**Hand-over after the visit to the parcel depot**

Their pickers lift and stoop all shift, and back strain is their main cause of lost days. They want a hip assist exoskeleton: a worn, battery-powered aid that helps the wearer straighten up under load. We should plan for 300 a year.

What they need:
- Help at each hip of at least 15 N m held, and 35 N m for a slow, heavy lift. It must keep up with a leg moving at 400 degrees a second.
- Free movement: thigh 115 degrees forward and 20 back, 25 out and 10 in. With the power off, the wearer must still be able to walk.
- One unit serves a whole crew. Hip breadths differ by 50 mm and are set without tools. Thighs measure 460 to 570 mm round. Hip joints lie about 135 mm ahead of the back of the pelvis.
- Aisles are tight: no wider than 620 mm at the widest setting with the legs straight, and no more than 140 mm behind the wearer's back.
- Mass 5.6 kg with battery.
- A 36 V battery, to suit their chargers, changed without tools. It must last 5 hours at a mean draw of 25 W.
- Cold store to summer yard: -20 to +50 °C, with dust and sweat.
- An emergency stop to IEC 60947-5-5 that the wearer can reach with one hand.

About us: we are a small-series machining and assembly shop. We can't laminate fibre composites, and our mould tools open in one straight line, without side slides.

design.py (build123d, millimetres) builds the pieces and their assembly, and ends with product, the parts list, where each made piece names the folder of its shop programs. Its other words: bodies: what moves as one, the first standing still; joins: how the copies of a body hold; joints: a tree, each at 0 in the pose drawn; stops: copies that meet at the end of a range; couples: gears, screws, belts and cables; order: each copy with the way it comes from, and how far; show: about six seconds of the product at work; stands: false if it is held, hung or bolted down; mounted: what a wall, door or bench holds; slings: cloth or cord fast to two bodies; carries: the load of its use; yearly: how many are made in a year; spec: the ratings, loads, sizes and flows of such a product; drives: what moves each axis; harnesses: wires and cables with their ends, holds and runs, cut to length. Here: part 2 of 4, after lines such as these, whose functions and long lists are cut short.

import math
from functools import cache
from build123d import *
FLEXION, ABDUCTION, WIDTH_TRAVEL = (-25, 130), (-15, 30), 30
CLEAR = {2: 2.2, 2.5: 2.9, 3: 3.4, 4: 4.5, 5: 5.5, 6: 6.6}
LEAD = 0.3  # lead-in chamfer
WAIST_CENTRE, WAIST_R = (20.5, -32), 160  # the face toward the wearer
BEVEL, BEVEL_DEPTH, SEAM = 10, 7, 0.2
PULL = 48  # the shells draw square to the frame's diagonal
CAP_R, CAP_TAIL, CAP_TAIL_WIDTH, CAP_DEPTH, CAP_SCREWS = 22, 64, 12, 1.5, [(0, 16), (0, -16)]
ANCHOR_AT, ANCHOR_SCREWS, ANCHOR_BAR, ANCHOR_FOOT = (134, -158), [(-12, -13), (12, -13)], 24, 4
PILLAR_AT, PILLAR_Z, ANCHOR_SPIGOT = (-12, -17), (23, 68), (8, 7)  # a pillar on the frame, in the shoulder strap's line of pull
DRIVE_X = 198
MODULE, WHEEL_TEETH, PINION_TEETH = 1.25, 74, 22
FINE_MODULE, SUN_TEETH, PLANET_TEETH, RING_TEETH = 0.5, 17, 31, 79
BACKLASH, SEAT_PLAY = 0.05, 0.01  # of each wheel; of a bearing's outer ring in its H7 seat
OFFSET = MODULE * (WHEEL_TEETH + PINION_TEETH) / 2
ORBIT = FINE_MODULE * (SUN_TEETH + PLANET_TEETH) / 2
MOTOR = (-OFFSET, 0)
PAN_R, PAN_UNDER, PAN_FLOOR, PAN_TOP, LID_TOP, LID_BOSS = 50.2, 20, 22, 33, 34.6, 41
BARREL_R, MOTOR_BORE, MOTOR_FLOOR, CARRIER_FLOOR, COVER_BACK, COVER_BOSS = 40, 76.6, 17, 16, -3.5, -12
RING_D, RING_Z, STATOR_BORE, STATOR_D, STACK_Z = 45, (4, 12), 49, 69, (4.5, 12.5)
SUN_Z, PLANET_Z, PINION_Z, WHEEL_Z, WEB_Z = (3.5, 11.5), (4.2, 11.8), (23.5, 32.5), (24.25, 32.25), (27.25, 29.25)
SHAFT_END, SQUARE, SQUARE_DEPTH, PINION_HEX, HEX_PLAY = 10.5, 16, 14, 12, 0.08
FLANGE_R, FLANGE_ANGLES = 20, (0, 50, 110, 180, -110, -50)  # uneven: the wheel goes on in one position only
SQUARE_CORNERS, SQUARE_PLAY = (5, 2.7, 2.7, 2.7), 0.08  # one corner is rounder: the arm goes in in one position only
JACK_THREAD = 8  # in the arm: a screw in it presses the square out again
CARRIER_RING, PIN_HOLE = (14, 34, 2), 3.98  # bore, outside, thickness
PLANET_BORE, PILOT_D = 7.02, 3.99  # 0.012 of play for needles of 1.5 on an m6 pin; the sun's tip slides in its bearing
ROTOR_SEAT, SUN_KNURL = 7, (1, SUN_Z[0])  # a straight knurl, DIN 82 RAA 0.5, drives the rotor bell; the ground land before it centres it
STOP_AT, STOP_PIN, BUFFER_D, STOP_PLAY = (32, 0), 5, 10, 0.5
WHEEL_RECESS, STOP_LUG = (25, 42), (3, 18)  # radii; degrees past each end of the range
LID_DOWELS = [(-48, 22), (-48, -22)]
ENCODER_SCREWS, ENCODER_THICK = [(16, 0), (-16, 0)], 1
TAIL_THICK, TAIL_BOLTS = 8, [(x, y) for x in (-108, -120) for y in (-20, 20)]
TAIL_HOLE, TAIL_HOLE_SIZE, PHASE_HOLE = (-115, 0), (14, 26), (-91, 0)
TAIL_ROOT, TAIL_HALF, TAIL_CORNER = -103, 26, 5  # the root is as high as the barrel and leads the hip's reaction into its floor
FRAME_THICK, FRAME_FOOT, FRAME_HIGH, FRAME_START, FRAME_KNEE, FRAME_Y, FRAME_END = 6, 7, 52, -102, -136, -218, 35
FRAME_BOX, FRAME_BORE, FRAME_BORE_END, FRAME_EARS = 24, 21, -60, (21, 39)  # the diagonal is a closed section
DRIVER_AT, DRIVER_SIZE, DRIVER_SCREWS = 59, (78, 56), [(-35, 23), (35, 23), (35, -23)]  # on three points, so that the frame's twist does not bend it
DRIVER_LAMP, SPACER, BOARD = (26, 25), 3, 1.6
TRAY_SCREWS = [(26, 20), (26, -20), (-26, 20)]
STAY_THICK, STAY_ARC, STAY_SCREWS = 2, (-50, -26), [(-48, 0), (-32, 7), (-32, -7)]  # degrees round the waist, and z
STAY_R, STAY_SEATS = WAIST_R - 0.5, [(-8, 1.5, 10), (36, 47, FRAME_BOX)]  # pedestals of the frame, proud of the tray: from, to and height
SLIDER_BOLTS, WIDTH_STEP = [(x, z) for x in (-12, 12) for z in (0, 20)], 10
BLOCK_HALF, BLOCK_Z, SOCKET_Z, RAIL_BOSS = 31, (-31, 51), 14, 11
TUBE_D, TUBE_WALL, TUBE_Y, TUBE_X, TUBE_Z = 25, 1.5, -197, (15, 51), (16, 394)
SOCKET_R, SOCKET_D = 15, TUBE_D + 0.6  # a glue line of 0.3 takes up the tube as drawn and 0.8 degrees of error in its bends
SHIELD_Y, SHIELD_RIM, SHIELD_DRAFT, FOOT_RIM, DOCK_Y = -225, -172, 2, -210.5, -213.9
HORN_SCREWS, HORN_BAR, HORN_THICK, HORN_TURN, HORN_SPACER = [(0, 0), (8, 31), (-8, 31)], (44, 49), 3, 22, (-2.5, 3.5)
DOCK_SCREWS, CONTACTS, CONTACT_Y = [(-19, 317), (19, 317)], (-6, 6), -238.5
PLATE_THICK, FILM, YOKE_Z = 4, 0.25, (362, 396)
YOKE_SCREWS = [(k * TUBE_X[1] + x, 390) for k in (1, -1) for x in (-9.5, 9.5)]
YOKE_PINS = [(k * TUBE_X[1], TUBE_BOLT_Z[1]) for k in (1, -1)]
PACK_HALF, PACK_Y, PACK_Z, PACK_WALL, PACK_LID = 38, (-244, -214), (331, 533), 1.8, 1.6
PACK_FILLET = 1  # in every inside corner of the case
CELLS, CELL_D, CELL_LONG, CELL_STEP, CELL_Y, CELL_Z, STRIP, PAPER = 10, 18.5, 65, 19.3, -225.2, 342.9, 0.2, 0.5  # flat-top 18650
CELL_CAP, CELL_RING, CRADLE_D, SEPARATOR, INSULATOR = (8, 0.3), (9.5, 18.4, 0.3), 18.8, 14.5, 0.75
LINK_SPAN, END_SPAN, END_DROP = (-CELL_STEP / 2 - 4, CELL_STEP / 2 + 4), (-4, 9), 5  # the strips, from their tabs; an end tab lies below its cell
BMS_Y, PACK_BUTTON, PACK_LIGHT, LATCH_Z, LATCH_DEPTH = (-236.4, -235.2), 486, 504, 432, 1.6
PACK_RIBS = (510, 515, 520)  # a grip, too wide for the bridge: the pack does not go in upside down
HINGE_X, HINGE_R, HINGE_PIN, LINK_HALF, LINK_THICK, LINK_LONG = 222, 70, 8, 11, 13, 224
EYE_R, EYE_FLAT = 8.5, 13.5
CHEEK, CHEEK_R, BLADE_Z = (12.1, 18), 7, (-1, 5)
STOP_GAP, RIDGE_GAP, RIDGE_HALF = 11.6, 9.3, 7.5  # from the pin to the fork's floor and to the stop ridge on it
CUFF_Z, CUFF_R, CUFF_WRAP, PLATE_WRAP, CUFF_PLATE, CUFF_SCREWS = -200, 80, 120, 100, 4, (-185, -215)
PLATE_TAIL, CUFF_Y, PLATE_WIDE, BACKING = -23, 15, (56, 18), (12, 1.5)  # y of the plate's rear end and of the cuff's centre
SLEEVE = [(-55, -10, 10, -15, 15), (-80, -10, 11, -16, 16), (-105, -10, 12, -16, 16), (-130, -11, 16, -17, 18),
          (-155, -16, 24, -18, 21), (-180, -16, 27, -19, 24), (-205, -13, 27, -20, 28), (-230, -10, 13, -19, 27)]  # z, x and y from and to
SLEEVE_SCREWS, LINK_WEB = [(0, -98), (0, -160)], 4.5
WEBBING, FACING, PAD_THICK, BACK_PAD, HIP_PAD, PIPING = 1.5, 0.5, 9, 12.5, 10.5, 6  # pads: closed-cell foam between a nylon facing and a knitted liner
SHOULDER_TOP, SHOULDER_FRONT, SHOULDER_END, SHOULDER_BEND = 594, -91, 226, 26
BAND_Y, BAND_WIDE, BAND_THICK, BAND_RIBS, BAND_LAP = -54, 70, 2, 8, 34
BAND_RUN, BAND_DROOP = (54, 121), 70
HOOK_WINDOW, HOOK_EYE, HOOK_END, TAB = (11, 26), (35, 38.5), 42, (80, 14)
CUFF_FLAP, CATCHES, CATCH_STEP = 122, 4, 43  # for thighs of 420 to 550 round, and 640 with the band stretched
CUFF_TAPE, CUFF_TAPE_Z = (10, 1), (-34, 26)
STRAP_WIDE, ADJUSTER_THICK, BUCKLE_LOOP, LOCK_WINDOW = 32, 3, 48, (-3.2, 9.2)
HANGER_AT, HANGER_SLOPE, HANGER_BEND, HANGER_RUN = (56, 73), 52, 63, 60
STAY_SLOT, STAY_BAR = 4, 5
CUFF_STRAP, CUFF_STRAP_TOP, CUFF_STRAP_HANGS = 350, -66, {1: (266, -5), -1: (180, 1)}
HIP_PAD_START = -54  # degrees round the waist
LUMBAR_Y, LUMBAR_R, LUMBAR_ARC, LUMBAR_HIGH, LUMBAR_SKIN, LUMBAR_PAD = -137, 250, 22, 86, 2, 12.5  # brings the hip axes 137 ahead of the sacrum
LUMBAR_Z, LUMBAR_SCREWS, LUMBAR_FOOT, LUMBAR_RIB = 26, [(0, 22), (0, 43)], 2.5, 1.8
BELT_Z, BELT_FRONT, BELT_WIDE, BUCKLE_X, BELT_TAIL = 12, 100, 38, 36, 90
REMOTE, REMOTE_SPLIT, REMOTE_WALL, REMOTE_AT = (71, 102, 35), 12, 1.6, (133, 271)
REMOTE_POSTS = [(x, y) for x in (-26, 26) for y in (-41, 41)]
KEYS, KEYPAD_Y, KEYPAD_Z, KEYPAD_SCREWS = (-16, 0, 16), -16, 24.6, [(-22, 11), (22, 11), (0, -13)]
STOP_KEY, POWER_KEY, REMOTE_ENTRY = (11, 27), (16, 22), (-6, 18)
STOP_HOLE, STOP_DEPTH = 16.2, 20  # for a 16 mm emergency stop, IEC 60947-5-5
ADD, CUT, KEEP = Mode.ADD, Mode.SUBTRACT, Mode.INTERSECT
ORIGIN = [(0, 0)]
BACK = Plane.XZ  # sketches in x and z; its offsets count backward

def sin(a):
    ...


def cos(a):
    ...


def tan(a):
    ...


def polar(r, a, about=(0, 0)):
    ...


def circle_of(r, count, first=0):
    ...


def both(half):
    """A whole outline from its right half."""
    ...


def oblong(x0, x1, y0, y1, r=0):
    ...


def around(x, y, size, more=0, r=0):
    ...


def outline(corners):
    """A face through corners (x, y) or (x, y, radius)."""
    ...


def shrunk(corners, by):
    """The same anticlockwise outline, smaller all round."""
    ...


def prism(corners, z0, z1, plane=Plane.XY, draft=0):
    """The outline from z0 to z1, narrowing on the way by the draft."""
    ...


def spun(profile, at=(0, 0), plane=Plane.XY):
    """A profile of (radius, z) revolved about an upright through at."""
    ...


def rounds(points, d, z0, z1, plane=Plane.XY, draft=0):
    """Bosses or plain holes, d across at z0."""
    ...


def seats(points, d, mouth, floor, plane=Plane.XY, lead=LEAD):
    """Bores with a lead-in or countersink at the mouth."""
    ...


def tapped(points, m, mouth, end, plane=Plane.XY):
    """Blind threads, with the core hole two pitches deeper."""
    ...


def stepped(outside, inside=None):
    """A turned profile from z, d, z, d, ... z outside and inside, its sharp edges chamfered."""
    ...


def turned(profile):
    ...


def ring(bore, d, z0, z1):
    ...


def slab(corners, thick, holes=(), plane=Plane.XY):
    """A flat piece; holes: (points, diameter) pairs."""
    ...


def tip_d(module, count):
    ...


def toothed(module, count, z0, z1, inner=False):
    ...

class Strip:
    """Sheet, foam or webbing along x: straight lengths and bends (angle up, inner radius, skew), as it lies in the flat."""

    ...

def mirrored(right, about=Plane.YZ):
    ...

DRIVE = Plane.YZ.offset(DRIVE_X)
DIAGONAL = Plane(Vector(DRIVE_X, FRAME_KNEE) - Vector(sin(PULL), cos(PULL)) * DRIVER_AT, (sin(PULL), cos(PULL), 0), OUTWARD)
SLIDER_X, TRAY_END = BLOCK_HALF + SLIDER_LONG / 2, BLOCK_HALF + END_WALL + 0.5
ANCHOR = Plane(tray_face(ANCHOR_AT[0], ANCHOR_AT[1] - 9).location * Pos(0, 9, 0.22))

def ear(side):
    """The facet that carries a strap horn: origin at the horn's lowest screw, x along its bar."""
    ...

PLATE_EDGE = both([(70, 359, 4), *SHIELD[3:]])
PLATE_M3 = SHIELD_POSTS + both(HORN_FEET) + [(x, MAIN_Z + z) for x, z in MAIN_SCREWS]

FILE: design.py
def make_back_film():  # seals the plate's windows against sweat
    return slab(PLATE_EDGE, FILM, [(PLATE_M3, 6.5), (YOKE_SCREWS + YOKE_PINS, 10.5)])


PACK = oblong(-PACK_HALF, PACK_HALF, *PACK_Z, 3)
PACK_RIM = PACK_Y[1] - PACK_LID
PACK_BROW = Plane((0, PACK_Y[0], 508), (1, 0, 0), (0, -cos(32), sin(32)))
CELL_TAPS = [(-(-1) ** k, CELL_Z + CELL_STEP * min(max(k - 0.5, 0), CELLS - 1) - END_DROP * (k in (0, CELLS))) for k in range(CELLS + 1)]  # in series from the minus pole up: side and z


@cache
def pack_body(wall=0.0):
    with BuildPart() as body:
        add(prism(shrunk(PACK, wall), -PACK_RIM - bool(wall), -PACK_Y[0] - wall, BACK, 1))
        for k in (1, -1):
            split(bisect_by=Plane((k * (PACK_HALF - 9), PACK_Y[0], 0), z_dir=(k, -1, 0)).offset(-wall), keep=Keep.BOTTOM)
        split(bisect_by=PACK_BROW.offset(-wall), keep=Keep.BOTTOM)
    return body.part


def pack_hollow():
    with BuildPart() as hollow:
        add(pack_body(PACK_WALL))
        fillet([edge for edge in hollow.edges() if edge.bounding_box().max.Y < PACK_RIM], PACK_FILLET)
    return hollow.part


def pack_windows():
    return [*rounds([(0, PACK_BUTTON)], 15, 240, 250, BACK), prism(around(0, PACK_LIGHT, (16, 3), r=1), 240, 250, BACK)]


@cache
def battery_case_moulding():
    with BuildPart() as case:
        add(pack_body())
        add(pack_hollow(), mode=CUT)
        add(pack_windows(), mode=CUT)
        add(prism(around(0, LATCH_Z, (22, 5), 1.2, 2), -PACK_Y[0] - 1, -PACK_Y[0] - LATCH_DEPTH - 1.4, BACK, 3))
        for z, size, depth in ((LATCH_Z, (22, 5), LATCH_DEPTH), (461, (16, 20), 0.8)):  # the latch's notch and a thumb grip
            add(prism(around(0, z, size, r=1), -PACK_Y[0] - depth, 250, BACK, -3), mode=CUT)
        add([prism(around(k * (PACK_HALF + 0.4), z, (3.2, 1.8)), -PACK_RIM, 16 - PACK_RIM, BACK, 0.8) for k in (1, -1) for z in PACK_RIBS])
        add(rounds([(-24, 14), (24, 14)], 3, -0.6, 1, PACK_BROW, -36), mode=CUT)
    return case.part


def make_battery_case():
    with BuildPart() as case:
        add(battery_case_moulding())
        add(rounds([(x, CONTACT_Y) for x in CONTACTS], 4, PACK_Z[0] - 1, PACK_Z[0] + 4), mode=CUT)
    return case.part


def make_battery_lid():
    with BuildPart() as lid:
        add(prism(PACK, -PACK_RIM, -PACK_Y[1], BACK, 1))
        for x in (-22, 22):  # ribs that cradle the cells and locate the lid
            add(prism(oblong(x - 0.7, x + 0.7, PACK_Z[0] + 2, PACK_Z[1] - 2), -PACK_RIM, -PACK_RIM + 4, BACK, 1))
        add([prism(around(k * (PACK_HALF - PACK_WALL - 0.8), sum(PACK_Z) / 2, (1.2, 180)), -PACK_RIM, -PACK_RIM + 1.5, BACK, 1) for k in (1, -1)])
        add(rounds([(CELL_Y, CELL_Z + CELL_STEP * k) for k in range(CELLS)], CRADLE_D, -30, 30, Plane.YZ), mode=CUT)
    return lid.part


CELL_STRIP = Strip(STRIP, [4 + CELL_Y - BMS_Y[0] - 0.4, (-90, 0.4), 4], 0.43, Pos(4, 0) * Rot(0, 0, 180))


def cell_strip(low, high):
    """Copper strip, laser welded to the cells, with a tab that is bent over a pad of the protection board."""
    return CELL_STRIP, outline([(0, low, 2), (8, low, 1), (8, -2.5), (CELL_STRIP.length, -2.5, 1), (CELL_STRIP.length, 2.5, 1), (8, 2.5), (8, high, 1), (0, high, 2)])


@cache
def make_cell_link():
    return Strip.folded(*cell_strip(*LINK_SPAN))


@cache
def make_cell_end_tab():
    return Strip.folded(*cell_strip(*END_SPAN))


@cache
def make_cell_separator():  # fish paper between each two cans
    return slab(oblong(-CELL_LONG / 2, CELL_LONG / 2, 0, SEPARATOR), PAPER)


def make_cell_insulator():
    return slab(shrunk(PROTECTION_BOARD, -0.4), INSULATOR)


def make_battery_button():  # floats 0.3 on the protection board's switch
    return turned([(0, -0.4), (8.5, -0.4), (8.5, 0.8), (7.2, 0.8), (7.2, 3.4, 0.8), (0, 3.4)])


def make_battery_window():
    return slab(around(0, 0, (16, 3), -0.04, 1), 2)


# ---------------------------------------------------------------- hand controller

REMOTE_SHAPE = around(0, 0, REMOTE, r=12)
POWER_FACE = Plane((-REMOTE[0] / 2 + (POWER_KEY[1] - REMOTE_SPLIT) * tan(2), *POWER_KEY), (0, 1, 0), (-cos(2), 0, sin(2)))
ENTRY_FACE = Plane((REMOTE_ENTRY[0], REMOTE[1] / 2 - (REMOTE_ENTRY[1] - REMOTE_SPLIT) * tan(2), REMOTE_ENTRY[1]), (1, 0, 0), (0, cos(2), sin(2)))


@cache
def remote_body(face, wall=0.0):
    way = 1 if face > REMOTE_SPLIT else -1
    with BuildPart() as body:
        extrude(Plane.XY.offset(REMOTE_SPLIT - way * bool(wall)) * outline(shrunk(REMOTE_SHAPE, wall)), way * (abs(face - REMOTE_SPLIT) - wall + bool(wall)), taper=2)
        fillet(body.edges().group_by(Axis.Z)[-(way > 0)], 5 - wall)
    return body.part


def remote_wells():
    return rounds(REMOTE_POSTS, 6.2, REMOTE_SPLIT - 2, -1, draft=-1) + rounds(REMOTE_POSTS, 3.2, REMOTE_SPLIT - 3, REMOTE_SPLIT)


def make_controller_case():
    with BuildPart() as case:
        add(remote_body(0))
        add(remote_body(0, REMOTE_WALL), mode=CUT)
        add(rounds(REMOTE_POSTS, 9, REMOTE_SPLIT, 1, draft=-1))
        add(remote_wells(), mode=CUT)
    return case.part


def remote_windows():
    return rounds([(x, KEYPAD_Y) for x in KEYS], 11, 30, 40) + rounds([STOP_KEY], STOP_HOLE, 30, 40)


@cache
def controller_lid_moulding():
    with BuildPart() as lid:
        add(remote_body(REMOTE[2]))
        add(remote_body(REMOTE[2], REMOTE_WALL), mode=CUT)
        for points, d, pilot, z in ((REMOTE_POSTS, 6, 2.4, REMOTE_SPLIT), ([(x, KEYPAD_Y + y) for x, y in KEYPAD_SCREWS], 4.6, 1.8, KEYPAD_Z + BOARD)):
            add(rounds(points, d, z, REMOTE[2] - 1, draft=-0.6))
            add(rounds(points, pilot, z, REMOTE[2] - REMOTE_WALL, draft=0.6), mode=CUT)
        step = prism([(-53, -3), (-26, -3), (-18, 7), (21, 7), (21.2, 14), (-53.5, 14)], -0.3, 0.3, POWER_FACE, 30)  # a stepped seam along its side
        add(step.split(Plane.XY.offset(REMOTE_SPLIT)))
        add(remote_windows(), mode=CUT)
    return lid.part


def make_controller_lid():
    with BuildPart() as lid:
        add(controller_lid_moulding())
        add(rounds(ORIGIN, 7.2, -4, 1, POWER_FACE) + rounds(ORIGIN, 7, -4, 1, ENTRY_FACE), mode=CUT)
    return lid.part


def make_key_mat():
    with BuildPart() as mat:
        add(prism(around(0, 0, (48, 15), r=4), -1, 0))
        add(rounds([(x, 0) for x in KEYS], 10.2, 0, 3.5, draft=3) + rounds([(x, 0) for x in KEYS], 4, -1, -2, draft=3))
        add(rounds([(x, y) for x in (-8, 8) for y in (-5, 5)], 3.6, -1, KEYPAD_Z + BOARD + REMOTE_WALL - REMOTE[2], draft=3))  # feet on the board
    return mat.part


# ---------------------------------------------------------------- thigh links

@cache
def make_hinge_link():
    half = LINK_THICK / 2
    eye = [(half, -9, 8), (EYE_R, -3, 8), (EYE_R, EYE_R, EYE_R), (-EYE_R, EYE_R), (-EYE_R, -EYE_FLAT), (-half, -EYE_FLAT - 6, 8)]  # its flat meets the arm at both ends of the range
    with BuildPart() as link:
        add(prism([(-half, -LINK_LONG), (half, -LINK_LONG), *eye], -LINK_HALF, LINK_HALF, BACK))
        add(prism(oblong(-20, 20, -LINK_LONG, -84), 1.5, half, Plane.YZ), mode=CUT)  # slimmer inside the sleeve
        for k, z in ((1, -23), (-1, -37), (1, -51)):
            add(prism([(k * 8.5, z - 13, 2.2), (k * 8.5, z + 13, 2.2), (-k * 8.5, z, 2.2)], half - 9, half, Plane.YZ), mode=CUT)
        add([prism(oblong(-7, 7, *span, 4.5), LINK_WEB - half, half, Plane.YZ) for span in ((-174, -89), (CUFF_Z - 9, CUFF_Z + 9))], mode=CUT)
        add(seats(ORIGIN, 10, LINK_HALF, -LINK_HALF, BACK), mode=CUT)
        add(rounds([(0, z) for z in CUFF_SCREWS], 5, -half, half, Plane.YZ) + rounds(SLEEVE_SCREWS, CLEAR[3], -half, half, Plane.YZ), mode=CUT)
    return link.part


@cache
def make_right_thigh_sleeve():
    def body(rows, wall):
        return Solid.make_loft([Plane.XY.offset(z) * outline(shrunk([(x0, y0, 4), (x1 - (x1 - 4) / 3, y0, 5), (x1, y0 / 2, 6), (x1, y1 / 2, 6), (x1 - (x1 - 4) / 3, y1, 5), (x0, y1, 4)], wall)).outer_wire()
                                for z, x0, x1, y0, y1 in rows])
    half = LINK_THICK / 2
    with BuildPart() as sleeve:
        add(body(SLEEVE, 0))
        add(body(SLEEVE, 1.7) & prism(oblong(-50, 50, -50, 50), -LINK_LONG - 3, SLEEVE[0][0] - 3), mode=CUT)
        add(prism(oblong(-half, half + 0.3, -LINK_HALF - 0.2, LINK_HALF + 0.2), -86, 0), mode=CUT)
        add(prism([(-30, 0), (-30, -240), (-half, -240), (-half, -145), (-1, -120), (-1, 0)], -40, 40, BACK), mode=CUT)  # open toward the leg, where the link shows
        add([post & body(SLEEVE, 1) for post in rounds(SLEEVE_SCREWS, 7.5, LINK_WEB - half, 30, Plane.YZ)])
        add(rounds(SLEEVE_SCREWS, 4, LINK_WEB - half, LINK_WEB - half + 6, Plane.YZ), mode=CUT)
        add(prism(oblong(-0.6, 0.6, -200, -178), 20, 40, Plane.YZ) - body(SLEEVE, 0.6), mode=CUT)  # a short groove on its crest
    return sleeve.part


def make_left_thigh_sleeve():
    return mirrored(make_right_thigh_sleeve())


def round_thigh(thick, inset):
    """A strip that follows the cuff, its inner face that far inside the thigh plate's."""
    return Strip(thick, [CUFF_Y - PLATE_TAIL, (-PLATE_WRAP, CUFF_R - inset), 6], place=Plane((-LINK_THICK / 2 - CUFF_PLATE - inset, PLATE_TAIL, CUFF_Z), (0, 1, 0), (1, 0, 0)).location)


def backing_screws(strip):
    """At the tail, where the band pulls, and two toward the tip, where the catches pull."""
    line, zone, *_ = strip.bends[0]
    return [(6, 0), *((line.position.X + zone * share, 0) for share in (0.6, 0.98))]


THIGH_PLATE, CUFF_BACKING = round_thigh(CUFF_PLATE, 0), round_thigh(BACKING[1], FACING + BACKING[1])
PLATE_SCREWS = [(-PLATE_TAIL, z - CUFF_Z) for z in CUFF_SCREWS]


def thigh_plate_flat():
    """It tapers with the bending moment."""
    (line, zone, *_), (root, tip) = THIGH_PLATE.bends[0], PLATE_WIDE
    edge = [(0, root / 2, 8), (line.position.X, root / 2, 0), (line.position.X + zone, tip / 2, 0), (THIGH_PLATE.length, tip / 2, 5)]
    return outline([(x, -y, r) for x, y, r in edge] + edge[::-1])


@cache
def make_thigh_plate():
    with BuildPart() as plate:
        add(THIGH_PLATE.folded(thigh_plate_flat()))
        add(THIGH_PLATE.holes(PLATE_SCREWS, CLEAR[5]) + THIGH_PLATE.holes(backing_screws(THIGH_PLATE), 3), mode=CUT)
    return plate.part


def cuff_backing_flat():
    with BuildSketch() as flat:
        add(outline(oblong(0, CUFF_BACKING.length, -BACKING[0] / 2, BACKING[0] / 2, 4)))
        with Locations(*backing_screws(CUFF_BACKING)):
            Circle(CLEAR[3] / 2, mode=CUT)
    return flat.face()


@cache
def make_cuff_backing():  # clamps the cuff's facing to the thigh plate
    return CUFF_BACKING.folded(cuff_backing_flat())



PAD_Y = SHIELD_RIM + PLATE_THICK + BACK_PAD + PAD_THICK / 2
SHOULDER = Strip.along(PAD_THICK, [(PAD_Y, 385), (PAD_Y, SHOULDER_TOP, SHOULDER_BEND), (SHOULDER_FRONT, SHOULDER_TOP, SHOULDER_BEND), (SHOULDER_FRONT, SHOULDER_END)], Plane.YZ)
SHOULDER_EDGE = [(0, 42), (164, 70, 200), (298, 70, 200), (420, 94, 600), (SHOULDER.length, 107, 19), (SHOULDER.length, 148, 19), (298, 126, 500), (164, 126, 200), (0, 98)]
CHEST_Y = SHOULDER_FRONT + (PAD_THICK + WEBBING) / 2
LOOP, LOOP_R = 3.4, 2.4  # half the width of a webbing loop, and its corners
FOLD = LOOP_R - WEBBING / 2
_, *ANCHOR_EYE = ANCHOR.from_local_coords((0, 0, ANCHOR_BAR))
STRAP_LINE = Plane((ANCHOR_AT[0], CHEST_Y - LOOP, SHOULDER_END - 10), (1, 0, 0), (0, ANCHOR_EYE[1] - SHOULDER_END + 10, CHEST_Y - LOOP - ANCHOR_EYE[0]))
STRAP_LONG, LOCK_AT = (Vector(ANCHOR_AT[0], *ANCHOR_EYE) - STRAP_LINE.origin).length, 38


def down(along, aside, r=0):
    """A corner beside the line from the shoulder pad's end to its anchor."""
    _, y, z = STRAP_LINE.from_local_coords((0, -along, -aside))
    return y, z, r


def plain(strip, wide=STRAP_WIDE):
    """A strip and its blank, cut square from webbing."""
    return strip, oblong(0, strip.length, -wide / 2, wide / 2)


def sewn_loop(bar, tail, way=1):
    """The steps round a bar of that width and back onto the strap, where the tail is box-stitched."""
    run = (2 * LOOP_R * cos(20) - WEBBING - SEAM) / sin(20)
    return [(180 * way, FOLD), bar, (20 * way, FOLD), run, (-20 * way, FOLD), tail]


def lifter():
    """Sewn over the top of the shoulder pad; it runs down to the horn and is sewn shut round its bar."""
    face, radius = ear(1), SHOULDER_BEND + PAD_THICK / 2
    bar, rise = face.from_local_coords((0, HORN_BAR[0], HORN_SPACER[1] + HORN_THICK)), face.y_dir
    crease, angle = Vector(0, 0, 1).cross(face.z_dir).normalized(), face.z_dir.get_angle(Vector(0, 0, 1))
    ahead, skew, climb = rise.rotate(Axis((0, 0, 0), crease), -angle), 90 - rise.get_angle(crease), (SHOULDER_TOP + PAD_THICK / 2 - bar.Z) / rise.Z
    corner, level = radius * tan(angle / 2) / cos(skew), (SHOULDER_FRONT - SHOULDER_BEND - (bar + rise * climb).Y) / ahead.Y
    steps = [6, (-60, radius, ahead.get_angle(Vector(0, 1, 0))), level - corner, (-angle, radius, skew), climb - corner, *sewn_loop(HORN_BAR[1] - HORN_BAR[0], 40, -1)]
    return plain(Strip(WEBBING, steps).placed(2, Plane(bar, -rise, face.z_dir).location))


def waist(angle, centre=WAIST_CENTRE, r=STAY_R):
    """A place on the housing's inner face: x forward along it, y down, z toward the wearer."""
    return Plane(polar(r, angle, centre), polar(1, angle + 90), polar(-1, angle)).location


def round_waist(thick, start, end):
    """A strip on the housing's inner face, from that angle to a flat of that length beside the hip."""
    return Strip(thick, [4, (STAY_ARC[1] - start, STAY_R - thick), 10.5, (21, 22 - thick), end]).placed(0, waist(start))


HIP, BELT_STAY = round_waist(STAY_THICK + HIP_PAD, HIP_PAD_START, 64), round_waist(STAY_THICK, STAY_ARC[0], 60)
HIP_EDGE = [(0, -44, 3), (HIP.length, -44, 14), (HIP.length, 44, 14), (0, 44, 3)]
HANGER_KNEE = (BELT_STAY.length - HANGER_AT[0], HANGER_AT[1])


def belt_stay_blank(side):
    """It widens with the bending moment, to the slots for the belt and the seat hanger."""
    first, arc, *_ = BELT_STAY.bends[0]
    end, root, hanger = BELT_STAY.length, first.position.X, Pos(*polar(HANGER_RUN, -HANGER_SLOPE, HANGER_KNEE)) * Rot(0, 0, -HANGER_SLOPE)
    edge = [(0, 7, 3), (root, 7, 0), (root + arc, 20, 0)]
    with BuildSketch() as flat:
        add(outline([*((x, -y, r) for x, y, r in edge), (end - 40, -20, 20), (end - 14, -37, 8), (end, -37, 4), (end, 36, 4), (end - 5.5, 42.7, 4), (end - 34.5, 20, 12), *edge[::-1]]))
        add(outline(around(end - STAY_BAR - STAY_SLOT / 2, -BELT_Z, (STAY_SLOT, BELT_WIDE + 2), r=1)), mode=CUT)
        add(hanger * outline(around(STAY_SLOT / 2, 0, (STAY_SLOT, STRAP_WIDE + 2), r=1)), mode=CUT)
        with Locations(*[(root + arc * (a - STAY_ARC[0]) / (STAY_ARC[1] - STAY_ARC[0]), z) for a, z in STAY_SCREWS]):
            Circle(CLEAR[4] / 2, mode=CUT)
        if side < 0:
            mirror(about=BACK, mode=Mode.REPLACE)
    return BELT_STAY, flat.face()


def make_right_belt_stay():  # screwed to the frame, metal on metal; it takes the pull of belt, seat strap and cuff strap
    return Strip.folded(*belt_stay_blank(1))


def make_left_belt_stay():
    return Strip.folded(*belt_stay_blank(-1))


def seat_hanger():
    """Sewn shut round a bar of the belt stay; down round the bar of the seat strap's adjuster, and back as a tail by which it is drawn tight."""
    knee = BELT_STAY.at(*HANGER_KNEE) * Plane((0, 0, 0), (-cos(HANGER_SLOPE), sin(HANGER_SLOPE), 0), (0, 0, -1)).location
    return Strip(WEBBING, [*sewn_loop(WEBBING, 25, -1)[::-1], HANGER_RUN, (-HANGER_BEND, FOLD, -HANGER_SLOPE), 45, (180, FOLD), 48]).placed(3, knee)


HANGER = seat_hanger()
HANGER_END = Plane(HANGER.at(HANGER.bends[-1][0].position.X, 0))
SEAT_ADJUSTER = HANGER_END.location * Pos(-LOCK_WINDOW[0], 0, WEBBING + ADJUSTER_THICK / 2) * Rot(0, 0, -90)
LOOP_ON_ADJUSTER = Pos(0, LOCK_WINDOW[1] + BUCKLE_LOOP, -WEBBING - ADJUSTER_THICK / 2) * Rot(0, 0, -90)
HANGER_FACE = Plane((HANGER_END.origin.X, HANGER_END.origin.Y, 0), (0, 0, -1), -HANGER_END.z_dir)  # toward the wearer; x down, y toward the seat strap


def seat_strap():
    end, knee = (tuple(HANGER_FACE.from_local_coords((0, back, WEBBING)))[:2] for back in (10, 72))
    strip = Strip.along(2 * WEBBING, [(-end[0], end[1]), (-knee[0], knee[1], 4.6), (*knee, 4.6), end])
    return strip, [(0, -160, 8), (strip.length / 2, -200, 380), (strip.length, -160, 8), (strip.length, -118, 8), (strip.length / 2, -158, 380), (0, -118, 8)]


def cuff_strap(side):
    """Sewn to the seat hanger."""
    drop, lean = CUFF_STRAP_HANGS[side]
    return plain(Strip(WEBBING, [drop, *sewn_loop(2, CUFF_STRAP - drop)], place=HANGER_FACE.location * Pos(-CUFF_STRAP_TOP, -9 - lean / 2) * Rot(0, 0, lean)))


def belt():
    """From the tail by which it is drawn tight, round the bar of its half of the buckle, to the belt stay, where it is sewn shut."""
    turn, front = BUCKLE_X - 4, BELT_FRONT + 2 * LOOP
    root, flank = (tuple(BELT_STAY.at(BELT_STAY.length + x, 0, -WEBBING / 2).position)[:2] for x in (-STAY_BAR, 66))
    path = [(turn + BELT_TAIL, front), (turn, front, LOOP_R), (turn, BELT_FRONT, LOOP_R), (105, BELT_FRONT, 90), (*flank, 60), root]
    return plain(Strip.along(WEBBING, path, Plane.XY.offset(BELT_Z), then=sewn_loop(STAY_BAR, 25)), BELT_WIDE)


CUFF_REAR = -LINK_THICK / 2 - CUFF_PLATE - PAD_THICK - 10  # where the cuff's rear flat begins


def cuff_pad(side):
    angle, radius = (-62, 45) if side > 0 else (-14, 70)
    free = [(angle, radius), CUFF_FLAP + math.radians(angle) * (radius + PAD_THICK - FACING / 2)]
    strip = Strip(PAD_THICK, [BAND_LAP, (-90, 10), CUFF_Y - BAND_Y - 10 - PAD_THICK, (-CUFF_WRAP, CUFF_R - PAD_THICK), 9, *free],
                  place=Plane((CUFF_REAR - BAND_LAP, BAND_Y + PAD_THICK, CUFF_Z), (1, 0, 0), (0, -1, 0)).location)
    return strip, oblong(0, strip.length, -48, 31, 10)


def webbing(path):
    return plain(Strip.along(WEBBING, path, Plane.YZ.offset(ANCHOR_AT[0])), 25)


def padded(name, strip, corners):
    """Foam on a plate, faced toward the wearer."""
    return {f"{name} pad": strip.ply(0, strip.thick - FACING, corners), f"{name} facing": strip.ply(strip.thick - FACING, strip.thick, corners)}


def lined(name, strip, corners, seam=0.0):
    """Foam between the facing and a liner toward the wearer; a facing with a seam for piping lies underneath."""
    under, over = (0, FACING), (strip.thick - FACING, strip.thick)
    facing, liner = (under, over) if seam else (over, under)
    return {f"{name} pad": strip.ply(under[1], over[0], corners), f"{name} facing": strip.ply(*facing, shrunk(corners, -seam)), f"{name} liner": strip.ply(*liner, corners)}


LUMBAR_CENTRE, LUMBAR_BACK = (0, LUMBAR_Y + LUMBAR_R), LUMBAR_R + LUMBAR_PAD + LUMBAR_SKIN
LUMBAR = Strip(LUMBAR_SKIN + LUMBAR_PAD, [20, (LUMBAR_ARC, LUMBAR_R), 20]).placed(0, Pos(0, 0, LUMBAR_Z) * waist(-90 - LUMBAR_ARC / 2, LUMBAR_CENTRE, LUMBAR_BACK))
LUMBAR_EDGE = oblong(0, LUMBAR.length, -LUMBAR_HIGH / 2, LUMBAR_HIGH / 2, 19)

SOFT = {  # each right-hand piece: its bends and its blank
    **lined("shoulder", SHOULDER, SHOULDER_EDGE, PIPING / 2),
    **padded("hip", *HIP.ply(STAY_THICK, HIP.thick, HIP_EDGE)),
    **lined("right cuff", *cuff_pad(1)),
    **lined("left cuff", *cuff_pad(-1)),
    **padded("lumbar", *LUMBAR.ply(LUMBAR_SKIN, LUMBAR.thick, LUMBAR_EDGE)),
    "cuff tape": plain(round_thigh(CUFF_TAPE[1], FACING + CUFF_TAPE[1]), CUFF_TAPE[0]),
    "lifter strap": lifter(),
    "lock strap": webbing([(CHEST_Y, SHOULDER_END + 30), (CHEST_Y, SHOULDER_END - 11, 10), down(LOCK_AT - 7, LOOP, LOOP_R), down(LOCK_AT - 7, -LOOP, LOOP_R), down(10, -LOOP)]),
    "shoulder webbing": webbing([down(STRAP_LONG - 26, LOOP + 0.4), down(STRAP_LONG + 4.6, LOOP + 0.4, LOOP_R), down(STRAP_LONG + 4.6, -LOOP - 0.4, LOOP_R), down(LOCK_AT + 1, -LOOP, LOOP_R),
                                 down(LOCK_AT + 1, LOOP, LOOP_R), down(LOCK_AT + 11, LOOP, 10), (down(LOCK_AT + 11, LOOP)[0], -78)]),
    "belt strap": belt(),
    "pull tab": plain(Strip(WEBBING, [TAB[0], *sewn_loop(HOOK_END - HOOK_EYE[1], 26)], place=Pos(HOOK_EYE[1] + TAB[0], 0, -WEBBING) * Rot(0, 0, 180)), TAB[1]),
    "buckle loop": plain(Strip(WEBBING, [BUCKLE_LOOP, *sewn_loop(7, 31)])),
    "seat strap": seat_strap(),
    "seat hanger": plain(HANGER),
    "right cuff strap": cuff_strap(1),
    "left cuff strap": cuff_strap(-1),
}


def soft_blank(name, side=1):
    strip, corners = SOFT[name]
    with BuildSketch() as flat:
        add(outline([(c[0], side * c[1], *c[2:]) for c in corners][::side]))
        if name.endswith("cuff facing"):  # for the screws of the thigh plate and the backing
            clamped = round_thigh(FACING, FACING)
            for points, d in ((PLATE_SCREWS, 11), (backing_screws(clamped), CLEAR[3])):
                with Locations(strip.bends[1][0].position - clamped.bends[0][0].position), Locations(*points):
                    Circle(d / 2, mode=CUT)
    return strip if side > 0 else strip.other_hand(), flat.face()


@cache
def soft(name, side=1):
    return Strip.folded(*soft_blank(name, side))


def make_right_shoulder_pad():
    return soft("shoulder pad")


def make_left_shoulder_pad():
    return soft("shoulder pad", -1)


def make_right_shoulder_facing():
    return soft("shoulder facing")


def make_left_shoulder_facing():
    return soft("shoulder facing", -1)


def make_right_shoulder_liner():
    return soft("shoulder liner")


def make_left_shoulder_liner():
    return soft("shoulder liner", -1)


def make_right_cuff_liner():
    return soft("right cuff liner")


def make_left_cuff_liner():
    return soft("left cuff liner", -1)


def make_cuff_tape():  # hook and loop: the pad peels off, to be washed or to reach the screws
    return soft("cuff tape")


def make_hip_facing():
    return soft("hip facing")


def make_right_cuff_facing():
    return soft("right cuff facing")


def make_left_cuff_facing():
    return soft("left cuff facing", -1)


def make_right_lifter_strap():
    return soft("lifter strap")


def make_left_lifter_strap():
    return soft("lifter strap", -1)


def make_lock_strap():
    return soft("lock strap")


def make_shoulder_webbing():
    return soft("shoulder webbing")


def make_hip_pad():
    return soft("hip pad")


def make_belt_strap():
    return soft("belt strap")


def make_seat_strap():
    return soft("seat strap")


def make_right_seat_hanger():
    return soft("seat hanger")


def make_left_seat_hanger():
    return soft("seat hanger", -1)


def make_right_cuff_strap():
    return soft("right cuff strap")


def make_left_cuff_strap():
    return soft("left cuff strap", -1)


def make_buckle_loop():
    return soft("buckle loop")


def make_right_cuff_pad():
    return soft("right cuff pad")


def make_left_cuff_pad():
    return soft("left cuff pad", -1)

@cache
def make_right_piping():
    edge = outline(shrunk(SHOULDER_EDGE, 0.2 - PIPING / 2)).outer_wire()
    seam = Wire(edge.edges().sort_by(Axis.X)[1:])
    count = round(seam.length / 10)
    stations = [SHOULDER.at(p.X, p.Y, FACING + PIPING / 2) * Plane((0, 0, 0), (0, 0, 1), t).location for p, t in ((seam @ (k / count), seam % (k / count)) for k in range(1, count))]
    with BuildPart() as cord:
        add(Solid.make_loft([at * Wire.make_circle(PIPING / 2) for at in stations]))
    return cord.part


def make_left_piping():
    return mirrored(make_right_piping())


BACK_PAD_EDGE = both([(58, 322, 30), (100, 372, 50), (103, 450, 60), (92, 530, 20)])


def make_back_pad():  # its holes let the back breathe
    return slab(BACK_PAD_EDGE, BACK_PAD - FACING - FILM, [([(0, z) for z in (366, 426, 486)], 50)])


def make_back_facing():
    return slab(BACK_PAD_EDGE, FACING)


def make_lumbar_plate():
    """Spreads the assistance's 480 N over 115 cm2 of the pelvis, and leads it by four ribs into the centre block"""
    (skin, edge), face, half = LUMBAR.ply(0, LUMBAR_SKIN, LUMBAR_EDGE), TUBE_Y + SOCKET_R, LUMBAR_HIGH / 2 - 3
    with BuildPart() as plate:
        add([prism(both([(TUBE_X[0], face), (66, LUMBAR_Y - 9), (66, LUMBAR_Y)]), z, z + LUMBAR_RIB) for z in (SOCKET_Z, BLOCK_Z[1] - LUMBAR_RIB)])
        upright = [(face, SOCKET_Z), (LUMBAR_Y - LUMBAR_PAD, LUMBAR_Z - half), (LUMBAR_Y - LUMBAR_PAD, LUMBAR_Z + half), (face, BLOCK_Z[1])]
        add([prism(upright, k * TUBE_X[0], k * (TUBE_X[0] - LUMBAR_RIB), Plane.YZ) for k in (1, -1)])
        for x in (24, skin.length - 24):
            add(prism([(-half, 1), (-half, -1), (-18, -6), (18, -6), (half, -1), (half, 1)], -LUMBAR_RIB / 2, LUMBAR_RIB / 2, Plane(skin.at(x, 0) * Plane.YZ.location)))
        add(rounds([LUMBAR_CENTRE], 2 * (LUMBAR_BACK - 0.5), -50, 100), mode=CUT)
        add([skin.place * skin.folded(outline(edge)), prism(oblong(-TUBE_X[0], TUBE_X[0], face, face + LUMBAR_FOOT), SOCKET_Z, BLOCK_Z[1])])
        add(rounds(LUMBAR_SCREWS, CLEAR[4], -face, -LUMBAR_Y, BACK) + rounds(LUMBAR_SCREWS, 9, -face - LUMBAR_FOOT, -LUMBAR_Y, BACK), mode=CUT)
    return plate.part


def make_lumbar_pad():
    return soft("lumbar pad")


def make_lumbar_facing():
    return soft("lumbar facing")


def make_controller_patch():  # hook-and-loop tape
    return slab(around(0, 0, (34, 50), r=4), WEBBING)


BAND = Strip(BAND_THICK, [BAND_RUN[0], (180, BAND_THICK, BAND_DROOP / 2 - 90), BAND_RUN[1]], place=Plane((CUFF_REAR, BAND_Y, CUFF_Z - 5), (-1, 0, 0), (0, -1, 0)).location)
BAND_END = BAND.at(BAND.length - 2, 0, -WEBBING)


def band_blank(side):
    """A straight length of ribbed elastic with open stripes; the left one is the right one turned over."""
    with BuildSketch() as flat:
        add(outline(plain(BAND, BAND_WIDE)[1]))
        for y in (BAND_WIDE * (k / BAND_RIBS - 0.5) for k in range(1, BAND_RIBS)):
            add(outline(oblong(BAND.length - BAND_RUN[1] + side * y / tan(BAND_DROOP / 2) + 6, BAND.length - 12, y - 0.8, y + 0.8)), mode=CUT)
    return BAND if side > 0 else BAND.other_hand(), flat.face()


def make_right_thigh_band():
    return Strip.folded(*band_blank(1))


def make_left_thigh_band():
    return Strip.folded(*band_blank(-1))


@cache
def make_band_hook():
    """Its bare middle bar goes under the catch; the pull tab has an eye of its own beyond it."""
    half = [(-7, BAND_WIDE / 2 + 2, 2), (3, BAND_WIDE / 2 + 2, 2), (HOOK_WINDOW[0], 19, 1), (HOOK_END, 19, 2)]
    with BuildPart() as hook:
        with BuildSketch():
            add(outline([(x, -y, r) for x, y, r in half] + half[::-1]))
            add([outline(oblong(*HOOK_WINDOW, -17, 17, 1)), outline(oblong(*HOOK_EYE, -TAB[1] / 2 - 1, TAB[1] / 2 + 1, 0.8))], mode=CUT)
        extrude(amount=WEBBING)
    return hook.part


@cache
def make_cuff_catch():  # the hook's window drops over it; a bead under the lip grips the bar
    lip = [(-9, 6, 0.8), (-9, 4), (-7, 2.7, 0.8), (-5.5, 4), (-3, 4, 0.8), (-3, 1.6, 0.8)]
    with BuildPart() as catch:
        add(prism([(-12, 0), (0, 0), (0, 6, 2), *lip, (-12, 1.6)], -15, 15, BACK))
    return catch.part


@cache
def make_pull_tab():
    return soft("pull tab")


# ---------------------------------------------------------------- hip drives

LID_SCREWS = [polar(50.7, a) for a in (40, -40, 115, -115)] + [polar(18.5, a, MOTOR) for a in (135, -135)]
MOTOR_SCREWS = [polar(42, a, MOTOR) for a in (112, 180, -112)]
FLANGE_SCREWS = [polar(FLANGE_R, a) for a in FLANGE_ANGLES]
KEYED_SQUARE = [(*corner, r) for corner, r in zip(circle_of(SQUARE * cos(45), 4), SQUARE_CORNERS)]
HIP_SHAFT = stepped((SHAFT_END, 25, PAN_FLOOR, 28, PAN_FLOOR + 0.5, 48, WEB_Z[0], 22, 30, 19.5, PAN_TOP, 17, 38))  # 6805 and 6803 seats
CARRIER = stepped((12, 32, 15.5, 17.5, 17, 15, PAN_FLOOR, 13.6, PINION_Z[1], 10.4, PAN_TOP, 8, 38))  # 6802 and 688 seats
SUN_SHAFT = stepped((-7, 6, -2, ROTOR_SEAT, SUN_Z[0], tip_d(FINE_MODULE, SUN_TEETH), SUN_Z[1], 5.4, 12, PILOT_D, 16))  # 686 and 684 seats
PLANET = stepped((PLANET_Z[0], tip_d(FINE_MODULE, PLANET_TEETH), PLANET_Z[1]), (PLANET_Z[0], PLANET_BORE, PLANET_Z[1]))
PINION = stepped((PAN_FLOOR, 17.5, PINION_Z[0], tip_d(MODULE, PINION_TEETH), PINION_Z[1]), (PAN_FLOOR, PINION_HEX, PINION_Z[1]))
PINION_BORE = [(x, y, 0.8) for x, y in circle_of((PINION_HEX + HEX_PLAY) / 2 / cos(30), 6)]
RING_GEAR = stepped((RING_Z[0], RING_D + 0.06, RING_Z[1]), (RING_Z[0], FINE_MODULE * (RING_TEETH - 1.8) - 0.02, RING_Z[1]))  # knurled outside
WHEEL = stepped((WHEEL_Z[0], tip_d(MODULE, WHEEL_TEETH), WHEEL_Z[1]), (WHEEL_Z[0], 49, WEB_Z[0], 22.02, WEB_Z[1], 49, WHEEL_Z[1]))
ROTOR_BELL = stepped((-1, 73.4, 2, 71.96, SUN_Z[0]), (-1, 6.96, SUN_Z[0]))  # the magnet ring is bonded against the shoulder


def pan_outline():
    """The joint face of gear case and lid."""
    lean = math.degrees(math.acos((PAN_R - 18) / OFFSET))
    with BuildSketch() as pan:
        Circle(PAN_R)
        with Locations(MOTOR):
            Circle(18)
        add(outline([polar(PAN_R, 180 - lean), polar(18, 180 - lean, MOTOR), polar(18, 180 + lean, MOTOR), polar(PAN_R, 180 + lean)]))
        with Locations(*LID_SCREWS):
            Circle(2.7)
    return blended(pan)


def blended(sketch, radius=4.2):
    """The sketch with its inside corners rounded for the end mill."""
    return Face(sketch.sketch_local.face().outer_wire().offset_2d(radius).offset_2d(-radius))


def barrel_outline():
    """The joint face of gear case and motor cover."""
    with BuildSketch() as barrel:
        with Locations(MOTOR):
            Circle(BARREL_R)
        with Locations(*MOTOR_SCREWS):
            Circle(3)
    return blended(barrel)


@cache
def make_gear_case():
    with BuildPart() as case:
        extrude(Plane.XY.offset(PAN_UNDER) * pan_outline(), PAN_TOP - PAN_UNDER, dir=(0, 0, 1))
        extrude(barrel_outline(), PAN_UNDER, dir=(0, 0, 1))
        with BuildSketch(Plane.XY.offset(SHAFT_END)) as hub:
            Circle(21.5)
            add(outline(oblong(0, STOP_AT[0] + 5, -5, 5, 4.9)))
            with Locations(MOTOR):
                Circle(BARREL_R)
            add(blended(hub), mode=Mode.REPLACE)
        extrude(amount=PAN_UNDER - SHAFT_END, dir=(0, 0, 1))
        with BuildSketch() as tail:
            add(outline(oblong(-126, -OFFSET, -TAIL_HALF, TAIL_HALF, TAIL_CORNER)))
            with Locations(MOTOR):
                Circle(BARREL_R)
            add(blended(tail), mode=Mode.REPLACE)
        extrude(amount=TAIL_THICK, dir=(0, 0, 1))
        with BuildSketch(Plane.XY.offset(TAIL_THICK)) as root:
            add(outline(oblong(TAIL_ROOT, -OFFSET, -TAIL_HALF, TAIL_HALF, TAIL_CORNER)))
            add(barrel_outline())
            add(blended(root), mode=Mode.REPLACE)
        extrude(amount=PAN_UNDER - TAIL_THICK, dir=(0, 0, 1))
        # gear side: wheel and pinion rooms, 6805 and 6802 seats, the seal's bore
        add(rounds(ORIGIN, 2 * PAN_R - 4, PAN_FLOOR, PAN_TOP) + rounds([MOTOR], 32, PAN_FLOOR, PAN_TOP), mode=CUT)
        add(seats(ORIGIN, 37 + SEAT_PLAY, PAN_FLOOR, 15) + seats(ORIGIN, 32, SHAFT_END, 15) + seats([MOTOR], 24 + SEAT_PLAY, PAN_FLOOR, 17), mode=CUT)
        # motor side: the stator sits round the boss that holds the ring gear
        boss, shoulder = STATOR_BORE / 2 - 0.05, STATOR_BORE / 2 + 0.7  # the boss swells as the ring gear goes in
        add(spun([(shoulder, MOTOR_FLOOR), (shoulder, STACK_Z[1]), (boss, STACK_Z[1]), (boss, RING_Z[0]), (0, RING_Z[0]), (0, 0), (MOTOR_BORE / 2 + LEAD, 0),
                  (MOTOR_BORE / 2, LEAD), (MOTOR_BORE / 2, MOTOR_FLOOR)], MOTOR), mode=CUT)
        add(seats([MOTOR], RING_D, *RING_Z) + rounds([MOTOR], 41.5, RING_Z[1], CARRIER_FLOOR) + rounds([MOTOR], 21, CARRIER_FLOOR, 17), mode=CUT)
        add(seats([STOP_AT], STOP_PIN - 0.02, PAN_FLOOR, 12.4) + seats(LID_DOWELS, 3, PAN_TOP, 26.8), mode=CUT)
        add(tapped(LID_SCREWS, 2.5, PAN_TOP, PAN_TOP - 7.4) + tapped(MOTOR_SCREWS, 2.5, 0, 5.5), mode=CUT)
        add(rounds(TAIL_BOLTS, 5, 0, TAIL_THICK) + [prism(around(*TAIL_HOLE, TAIL_HOLE_SIZE, r=6.5), 0, TAIL_THICK)] + rounds([PHASE_HOLE], 8, MOTOR_FLOOR, PAN_UNDER), mode=CUT)
    return case.part


@cache
def make_gear_lid():
    with BuildPart() as lid:
        extrude(Plane.XY.offset(PAN_TOP) * pan_outline(), LID_TOP - PAN_TOP, dir=(0, 0, 1))
        add(rounds(ORIGIN, 38, LID_TOP, LID_BOSS) + rounds([MOTOR], 20, LID_TOP, 39.5) + rounds([STOP_AT], 9, LID_TOP, 39.5))
        add(seats(ORIGIN, 26 + SEAT_PLAY, PAN_TOP, 38.2) + rounds(ORIGIN, 22, 38, LID_BOSS), mode=CUT)  # 6803
        add(seats([MOTOR], 16 + SEAT_PLAY, PAN_TOP, 38.2) + rounds([MOTOR], 12.5, 38, 39.5), mode=CUT)  # 688
        add(seats([STOP_AT], STOP_PIN + 0.1, PAN_TOP, 39.5) + seats(LID_DOWELS, 3.02, PAN_TOP, LID_TOP), mode=CUT)
        add(rounds(LID_SCREWS, CLEAR[2.5], PAN_TOP, LID_TOP), mode=CUT)
        add(rounds(ENCODER_SCREWS, 2, PAN_TOP, LID_BOSS) + rounds(CAP_SCREWS, 2.5, PAN_TOP, LID_BOSS), mode=CUT)
    return lid.part


@cache
def make_motor_cover():
    with BuildPart() as cover:
        extrude(barrel_outline(), -COVER_BACK, dir=(0, 0, -1))
        add(rounds([MOTOR], MOTOR_BORE - 0.1, 0, 1.5))
        with BuildSketch(Plane.XY.offset(COVER_BOSS)) as rib:
            with Locations(MOTOR):
                Circle(9)
                SlotOverall(38, 6)
            add(blended(rib), mode=Mode.REPLACE)
        extrude(amount=COVER_BACK - COVER_BOSS, dir=(0, 0, 1))
        add(rounds([MOTOR], 74.4, -2, 1.5) + seats([MOTOR], 13 + SEAT_PLAY, -2, -7.2) + rounds([MOTOR], 11, COVER_BOSS, -7), mode=CUT)  # 686
        add(rounds(MOTOR_SCREWS, CLEAR[2.5], COVER_BACK, 0), mode=CUT)
        add(tapped([(x - OFFSET, y) for x, y in ENCODER_SCREWS], 2, COVER_BOSS, COVER_BOSS + 5), mode=CUT)
    return cover.part


def gear(blank, module, count, span):
    with BuildPart() as wheel:
        add(turned(blank))
        add(ring(tip_d(module, count) - 5 * module, 120, *span), mode=CUT)
        add(toothed(module, count, *span) - ring(0, tip_d(module, count) - 6 * module, *span))
    return wheel.part


@cache
def make_sun_shaft():
    return gear(SUN_SHAFT, FINE_MODULE, SUN_TEETH, SUN_Z)


@cache
def make_planet_gear():
    return gear(PLANET, FINE_MODULE, PLANET_TEETH, PLANET_Z)


@cache
def make_ring_gear():
    with BuildPart() as wheel:
        add(turned(RING_GEAR))
        add(toothed(FINE_MODULE, RING_TEETH, *RING_Z, inner=True), mode=CUT)
    return wheel.part


@cache
def make_pinion():
    with BuildPart() as pinion:
        add(gear(PINION, MODULE, PINION_TEETH, PINION_Z))
        add(prism(PINION_BORE, PAN_FLOOR, PAN_TOP), mode=CUT)
    return pinion.part


STOP_SLOT = [k * (FLEXION[1] - FLEXION[0]) / 2 for k in (-1, 1)]  # even about +x, like the screws: the wheel may lie either way up
KEY_AHEAD = 90 - sum(FLEXION) / 2  # degrees from the thigh to the middle of the slot and the square's round corner


def wheel_recess():
    """Both sides are sunk to the web, but for a lug of full width behind each end of the stop slot."""
    with BuildSketch() as recess:
        Circle(WHEEL_RECESS[1])
        add([outline([(0, 0), *(polar(60, end + way * a) for a in STOP_LUG[::way])]) for end, way in zip(STOP_SLOT, (-1, 1))], mode=CUT)
        Circle(WHEEL_RECESS[0])
        fillet([v for v in recess.vertices() if v.Y and math.hypot(v.X, v.Y) > STOP_AT[0]], 4.2)
    return recess.face()


def wheel_windows():
    """The slot whose ends meet the buffer one degree past the hip's range, and lightening holes."""
    with BuildPart() as windows:
        with BuildSketch(Plane.XY.offset(WHEEL_Z[0])):
            SlotArc(Edge.make_three_point_arc(*(polar(STOP_AT[0], a) for a in (STOP_SLOT[0], 0, STOP_SLOT[1]))), BUFFER_D + 2 * STOP_PLAY)
            with Locations(*[polar(STOP_AT[0] + 1, 180 + 32 * k) for k in range(-2, 3)]):
                Circle(7)
        extrude(amount=WHEEL_Z[1] - WHEEL_Z[0])
    return windows.part


@cache
def make_hip_wheel():
    with BuildPart() as wheel:
        add(gear(WHEEL, MODULE, WHEEL_TEETH, WHEEL_Z))
        for z, way in zip(WEB_Z, (-1, 1)):
            extrude(Plane.XY.offset(z) * wheel_recess(), 4, dir=(0, 0, way), mode=CUT)
        add(wheel_windows(), mode=CUT)
        add(rounds(FLANGE_SCREWS, 4.3, *WEB_Z), mode=CUT)
    return wheel.part


@cache
def make_planet_carrier():
    with BuildPart() as carrier:
        add(turned(CARRIER))
        with BuildSketch(Plane.XY.offset(PAN_FLOOR)):
            Circle(10)
            RegularPolygon(PINION_HEX / 2, 6, major_radius=False, mode=CUT)
        extrude(amount=PINION_Z[1] - PAN_FLOOR, mode=CUT)
        add(seats(ORIGIN, 8.99, 12, 16) + rounds(ORIGIN, 7, 16, 30), mode=CUT)  # 684, tight
        add(seats(circle_of(ORBIT, 3), PIN_HOLE, 12, 15.5), mode=CUT)
    return carrier.part


@cache
def make_carrier_ring():
    with BuildPart() as plate:
        with BuildSketch():
            Circle(CARRIER_RING[1] / 2)
            Circle(CARRIER_RING[0] / 2, mode=CUT)
            with PolarLocations(ORBIT, 3):
                Circle(PIN_HOLE / 2, mode=CUT)
        extrude(amount=CARRIER_RING[2])
    return plate.part


@cache
def make_rotor_bell():
    with BuildPart() as bell:
        add(turned(ROTOR_BELL))
        add(ring(13, 69, 0.7, SUN_Z[0]), mode=CUT)
        add(rounds(circle_of(23, 6), 16, -1, 1), mode=CUT)
    return bell.part


@cache
def make_hip_shaft():
    floor = SHAFT_END + SQUARE_DEPTH + 0.5
    with BuildPart() as shaft:
        add(turned(HIP_SHAFT))
        add(prism(KEYED_SQUARE, SHAFT_END, floor), mode=CUT)
        add(tapped(ORIGIN, 6, floor, floor + 10.5) + seats(ORIGIN, 6.05, 38, 36.5), mode=CUT)
        add(rounds(FLANGE_SCREWS, 4, PAN_FLOOR, WEB_Z[0]), mode=CUT)
    return shaft.part


@cache
def make_right_output_arm():
    axis = HINGE_X - DRIVE_X
    ridge = [(HINGE_R - (gap * cos(a) - EYE_R) / sin(a), axis - gap)  # the link lies flat on a slope at each end of its range
             for a, gaps in zip(ABDUCTION, ((STOP_GAP, RIDGE_GAP), (RIDGE_GAP, STOP_GAP))) for gap in gaps]
    toe, bulge = ridge[0][0], polar(OFFSET, -90 - FLEXION[0])
    with BuildPart() as arm:
        with BuildSketch(Plane.XY.offset(BLADE_Z[0])) as blade:
            add(outline([(0, -CHEEK[1]), (toe, -CHEEK[1], 1), (toe, CHEEK[1], 1), (12, CHEEK[1], 40), (-2.5, 15.7)]))
            with Locations(bulge):  # at full extension the rear edge stays 9 mm off the tray, more than the slot lets in
                Circle(math.dist(bulge, (HINGE_R - CHEEK_R, -CHEEK[1])) - 0.6, mode=CUT)
            Circle(16)
            add(blended(blade, 8), mode=Mode.REPLACE)
        extrude(amount=BLADE_Z[1] - BLADE_Z[0], dir=(0, 0, 1))
        add(rounds(ORIGIN, 24, BLADE_Z[1], SHAFT_END))
        add(Rot(0, 0, KEY_AHEAD) * prism(shrunk([(x, y, r + 0.1) for x, y, r in KEYED_SQUARE], SQUARE_PLAY / 2), SHAFT_END, SHAFT_END + SQUARE_DEPTH))
        chamfer(arm.edges().group_by(Axis.Z)[-1], 0.5)
        add(prism([(HINGE_R - CHEEK_R, -CHEEK[1]), (toe, -CHEEK[1], 1), (toe, CHEEK[1], 1), (HINGE_R - CHEEK_R, CHEEK[1])], BLADE_Z[1], axis - STOP_GAP))
        add(prism(ridge, -RIDGE_HALF, RIDGE_HALF, BACK))
        for k in (1, -1):
            add(prism([(HINGE_R - CHEEK_R, BLADE_Z[1]), (HINGE_R + CHEEK_R, BLADE_Z[1]), (HINGE_R + CHEEK_R, axis + CHEEK_R, 6), (HINGE_R - CHEEK_R, axis + CHEEK_R, 6)], k * CHEEK[0], k * CHEEK[1], BACK))
        add(seats([(HINGE_R, axis)], HINGE_PIN - 0.02, CHEEK[1], -CHEEK[1], BACK), mode=CUT)
        add(seats(ORIGIN, JACK_THREAD, BLADE_Z[0], SHAFT_END + SQUARE_DEPTH, lead=2.7), mode=CUT)
    return arm.part


def make_left_output_arm():
    return mirrored(make_right_output_arm(), BACK)


# ---------------------------------------------------------------- frame

def in_frame(place):
    """A place in the product as the hip frame has it: x along its diagonal, y up, z outward."""
    return Plane(DIAGONAL.location.inverse() * place)


def frame_plan(deep, blend):
    """From above: the foot on the slider, the diagonal that deep, and the leg on the gear case."""
    def corner(x, y, r=0):
        u, _, n = DIAGONAL.to_local_coords(Vector(x, y))
        return u, n, r
    foot, leg, knee = FRAME_Y + FRAME_FOOT, DRIVE_X - FRAME_THICK, FRAME_KNEE + deep / sin(PULL)
    return [corner(FRAME_END, FRAME_Y), corner(DRIVE_X - (FRAME_KNEE - FRAME_Y) * tan(PULL), FRAME_Y, 14), corner(DRIVE_X, FRAME_KNEE, 12), corner(DRIVE_X, FRAME_START),
            corner(leg, FRAME_START), corner(leg, knee - FRAME_THICK / tan(PULL), 6.2), corner(DRIVE_X - (knee - foot) * tan(PULL), foot, blend), corner(FRAME_END, foot)]


def frame_notches():
    """Seen from outside: what is cut away between foot, ears and leg, and for the motor cover's lug; each with its depth."""
    (near, far), low, high = FRAME_EARS, FRAME_BOX / 2, FRAME_HIGH / 2 + 1
    upper = (([(-82, high), (-56, low, 12), (-far, low, 5.2), (-far, high)], 26), ([(-near, high), (-near, low, 5.2), (near, low, 5.2), (near, high)], FRAME_THICK + 0.5),
             ([(far, high), (far, low, 5.2), (49.5, low, 8), (66, high)], 15))
    return [*(prism([(c[0], k * c[1], *c[2:]) for c in corners], -deep, 0) for corners, deep in upper for k in (1, -1)), prism(oblong(74, 90, -6.5, 6.5, 6.2), -31, 0)]


def frame_holes():
    """Holes that are drilled in a jig: the face, places, size, depth, and whether they are tapped."""
    leg, foot = in_frame(DRIVE.location), in_frame(BACK.offset(-FRAME_Y).location)
    bolts = sorted({(SLIDER_X + x, k * z) for x, z in SLIDER_BOLTS for k in (1, -1)})  # it is turned over on the left
    return [(leg, TAIL_BOLTS, CLEAR[5], FRAME_THICK, False), (foot, bolts, CLEAR[5], FRAME_FOOT, False), (foot, [(SLIDER_X, 10), (SLIDER_X, -10)], 13, FRAME_FOOT, False),
            *((in_frame(waist(a)), [(0, z)], 4, 7.5, True) for a, z in STAY_SCREWS),
            *((Plane((PILLAR_AT[0], k * PILLAR_Z[0], PILLAR_AT[1]), z_dir=(0, k, 0)), ORIGIN, 4, 7.5, True) for k in (1, -1))]


@cache
def make_hip_frame():
    """The drive's reaction twists it with up to 76 N m; both mounting faces are cut in one pass"""
    half = FRAME_BOX / 2
    with BuildPart() as frame:
        add(prism(frame_plan(FRAME_THICK, 8), -FRAME_HIGH / 2, FRAME_HIGH / 2, BACK))
        add(prism(frame_plan(FRAME_BOX, 18), -half, half, BACK))
        add(frame_notches(), mode=CUT)
        for a, b, high in STAY_SEATS:
            seat = prism([(a - 7, -half), (a - 7, -FRAME_BOX), (a, -FRAME_BOX, 6.2), (a, -50), (b, -50), (b, -FRAME_BOX, 6.2), (b + 7, -FRAME_BOX), (b + 7, -half)], -high / 2, high / 2, BACK)
            add(seat - rounds([WAIST_CENTRE], 2 * STAY_R, -30, 30, in_frame(Location())))
        add(rounds([PILLAR_AT], 9, -PILLAR_Z[0], PILLAR_Z[0], BACK))
        add(spun([(0, FRAME_BORE_END - FRAME_BORE / 2 / tan(59)), (FRAME_BORE / 2, FRAME_BORE_END), (FRAME_BORE / 2, 90), (0, 90)], (0, -half), Plane.YZ), mode=CUT)
        add(rounds(DRIVER_SCREWS, 3, -FRAME_THICK, 0) + rounds(sorted({(x, k * z) for x, z in TRAY_SCREWS for k in (1, -1)}), 4, -FRAME_THICK, 0), mode=CUT)
        for face, points, d, deep, threaded in frame_holes():
            add(tapped(points, d, 0, -deep, face) + rounds(points, d, 0, 1, face) if threaded else rounds(points, d, -deep, 0, face), mode=CUT)
    return frame.part
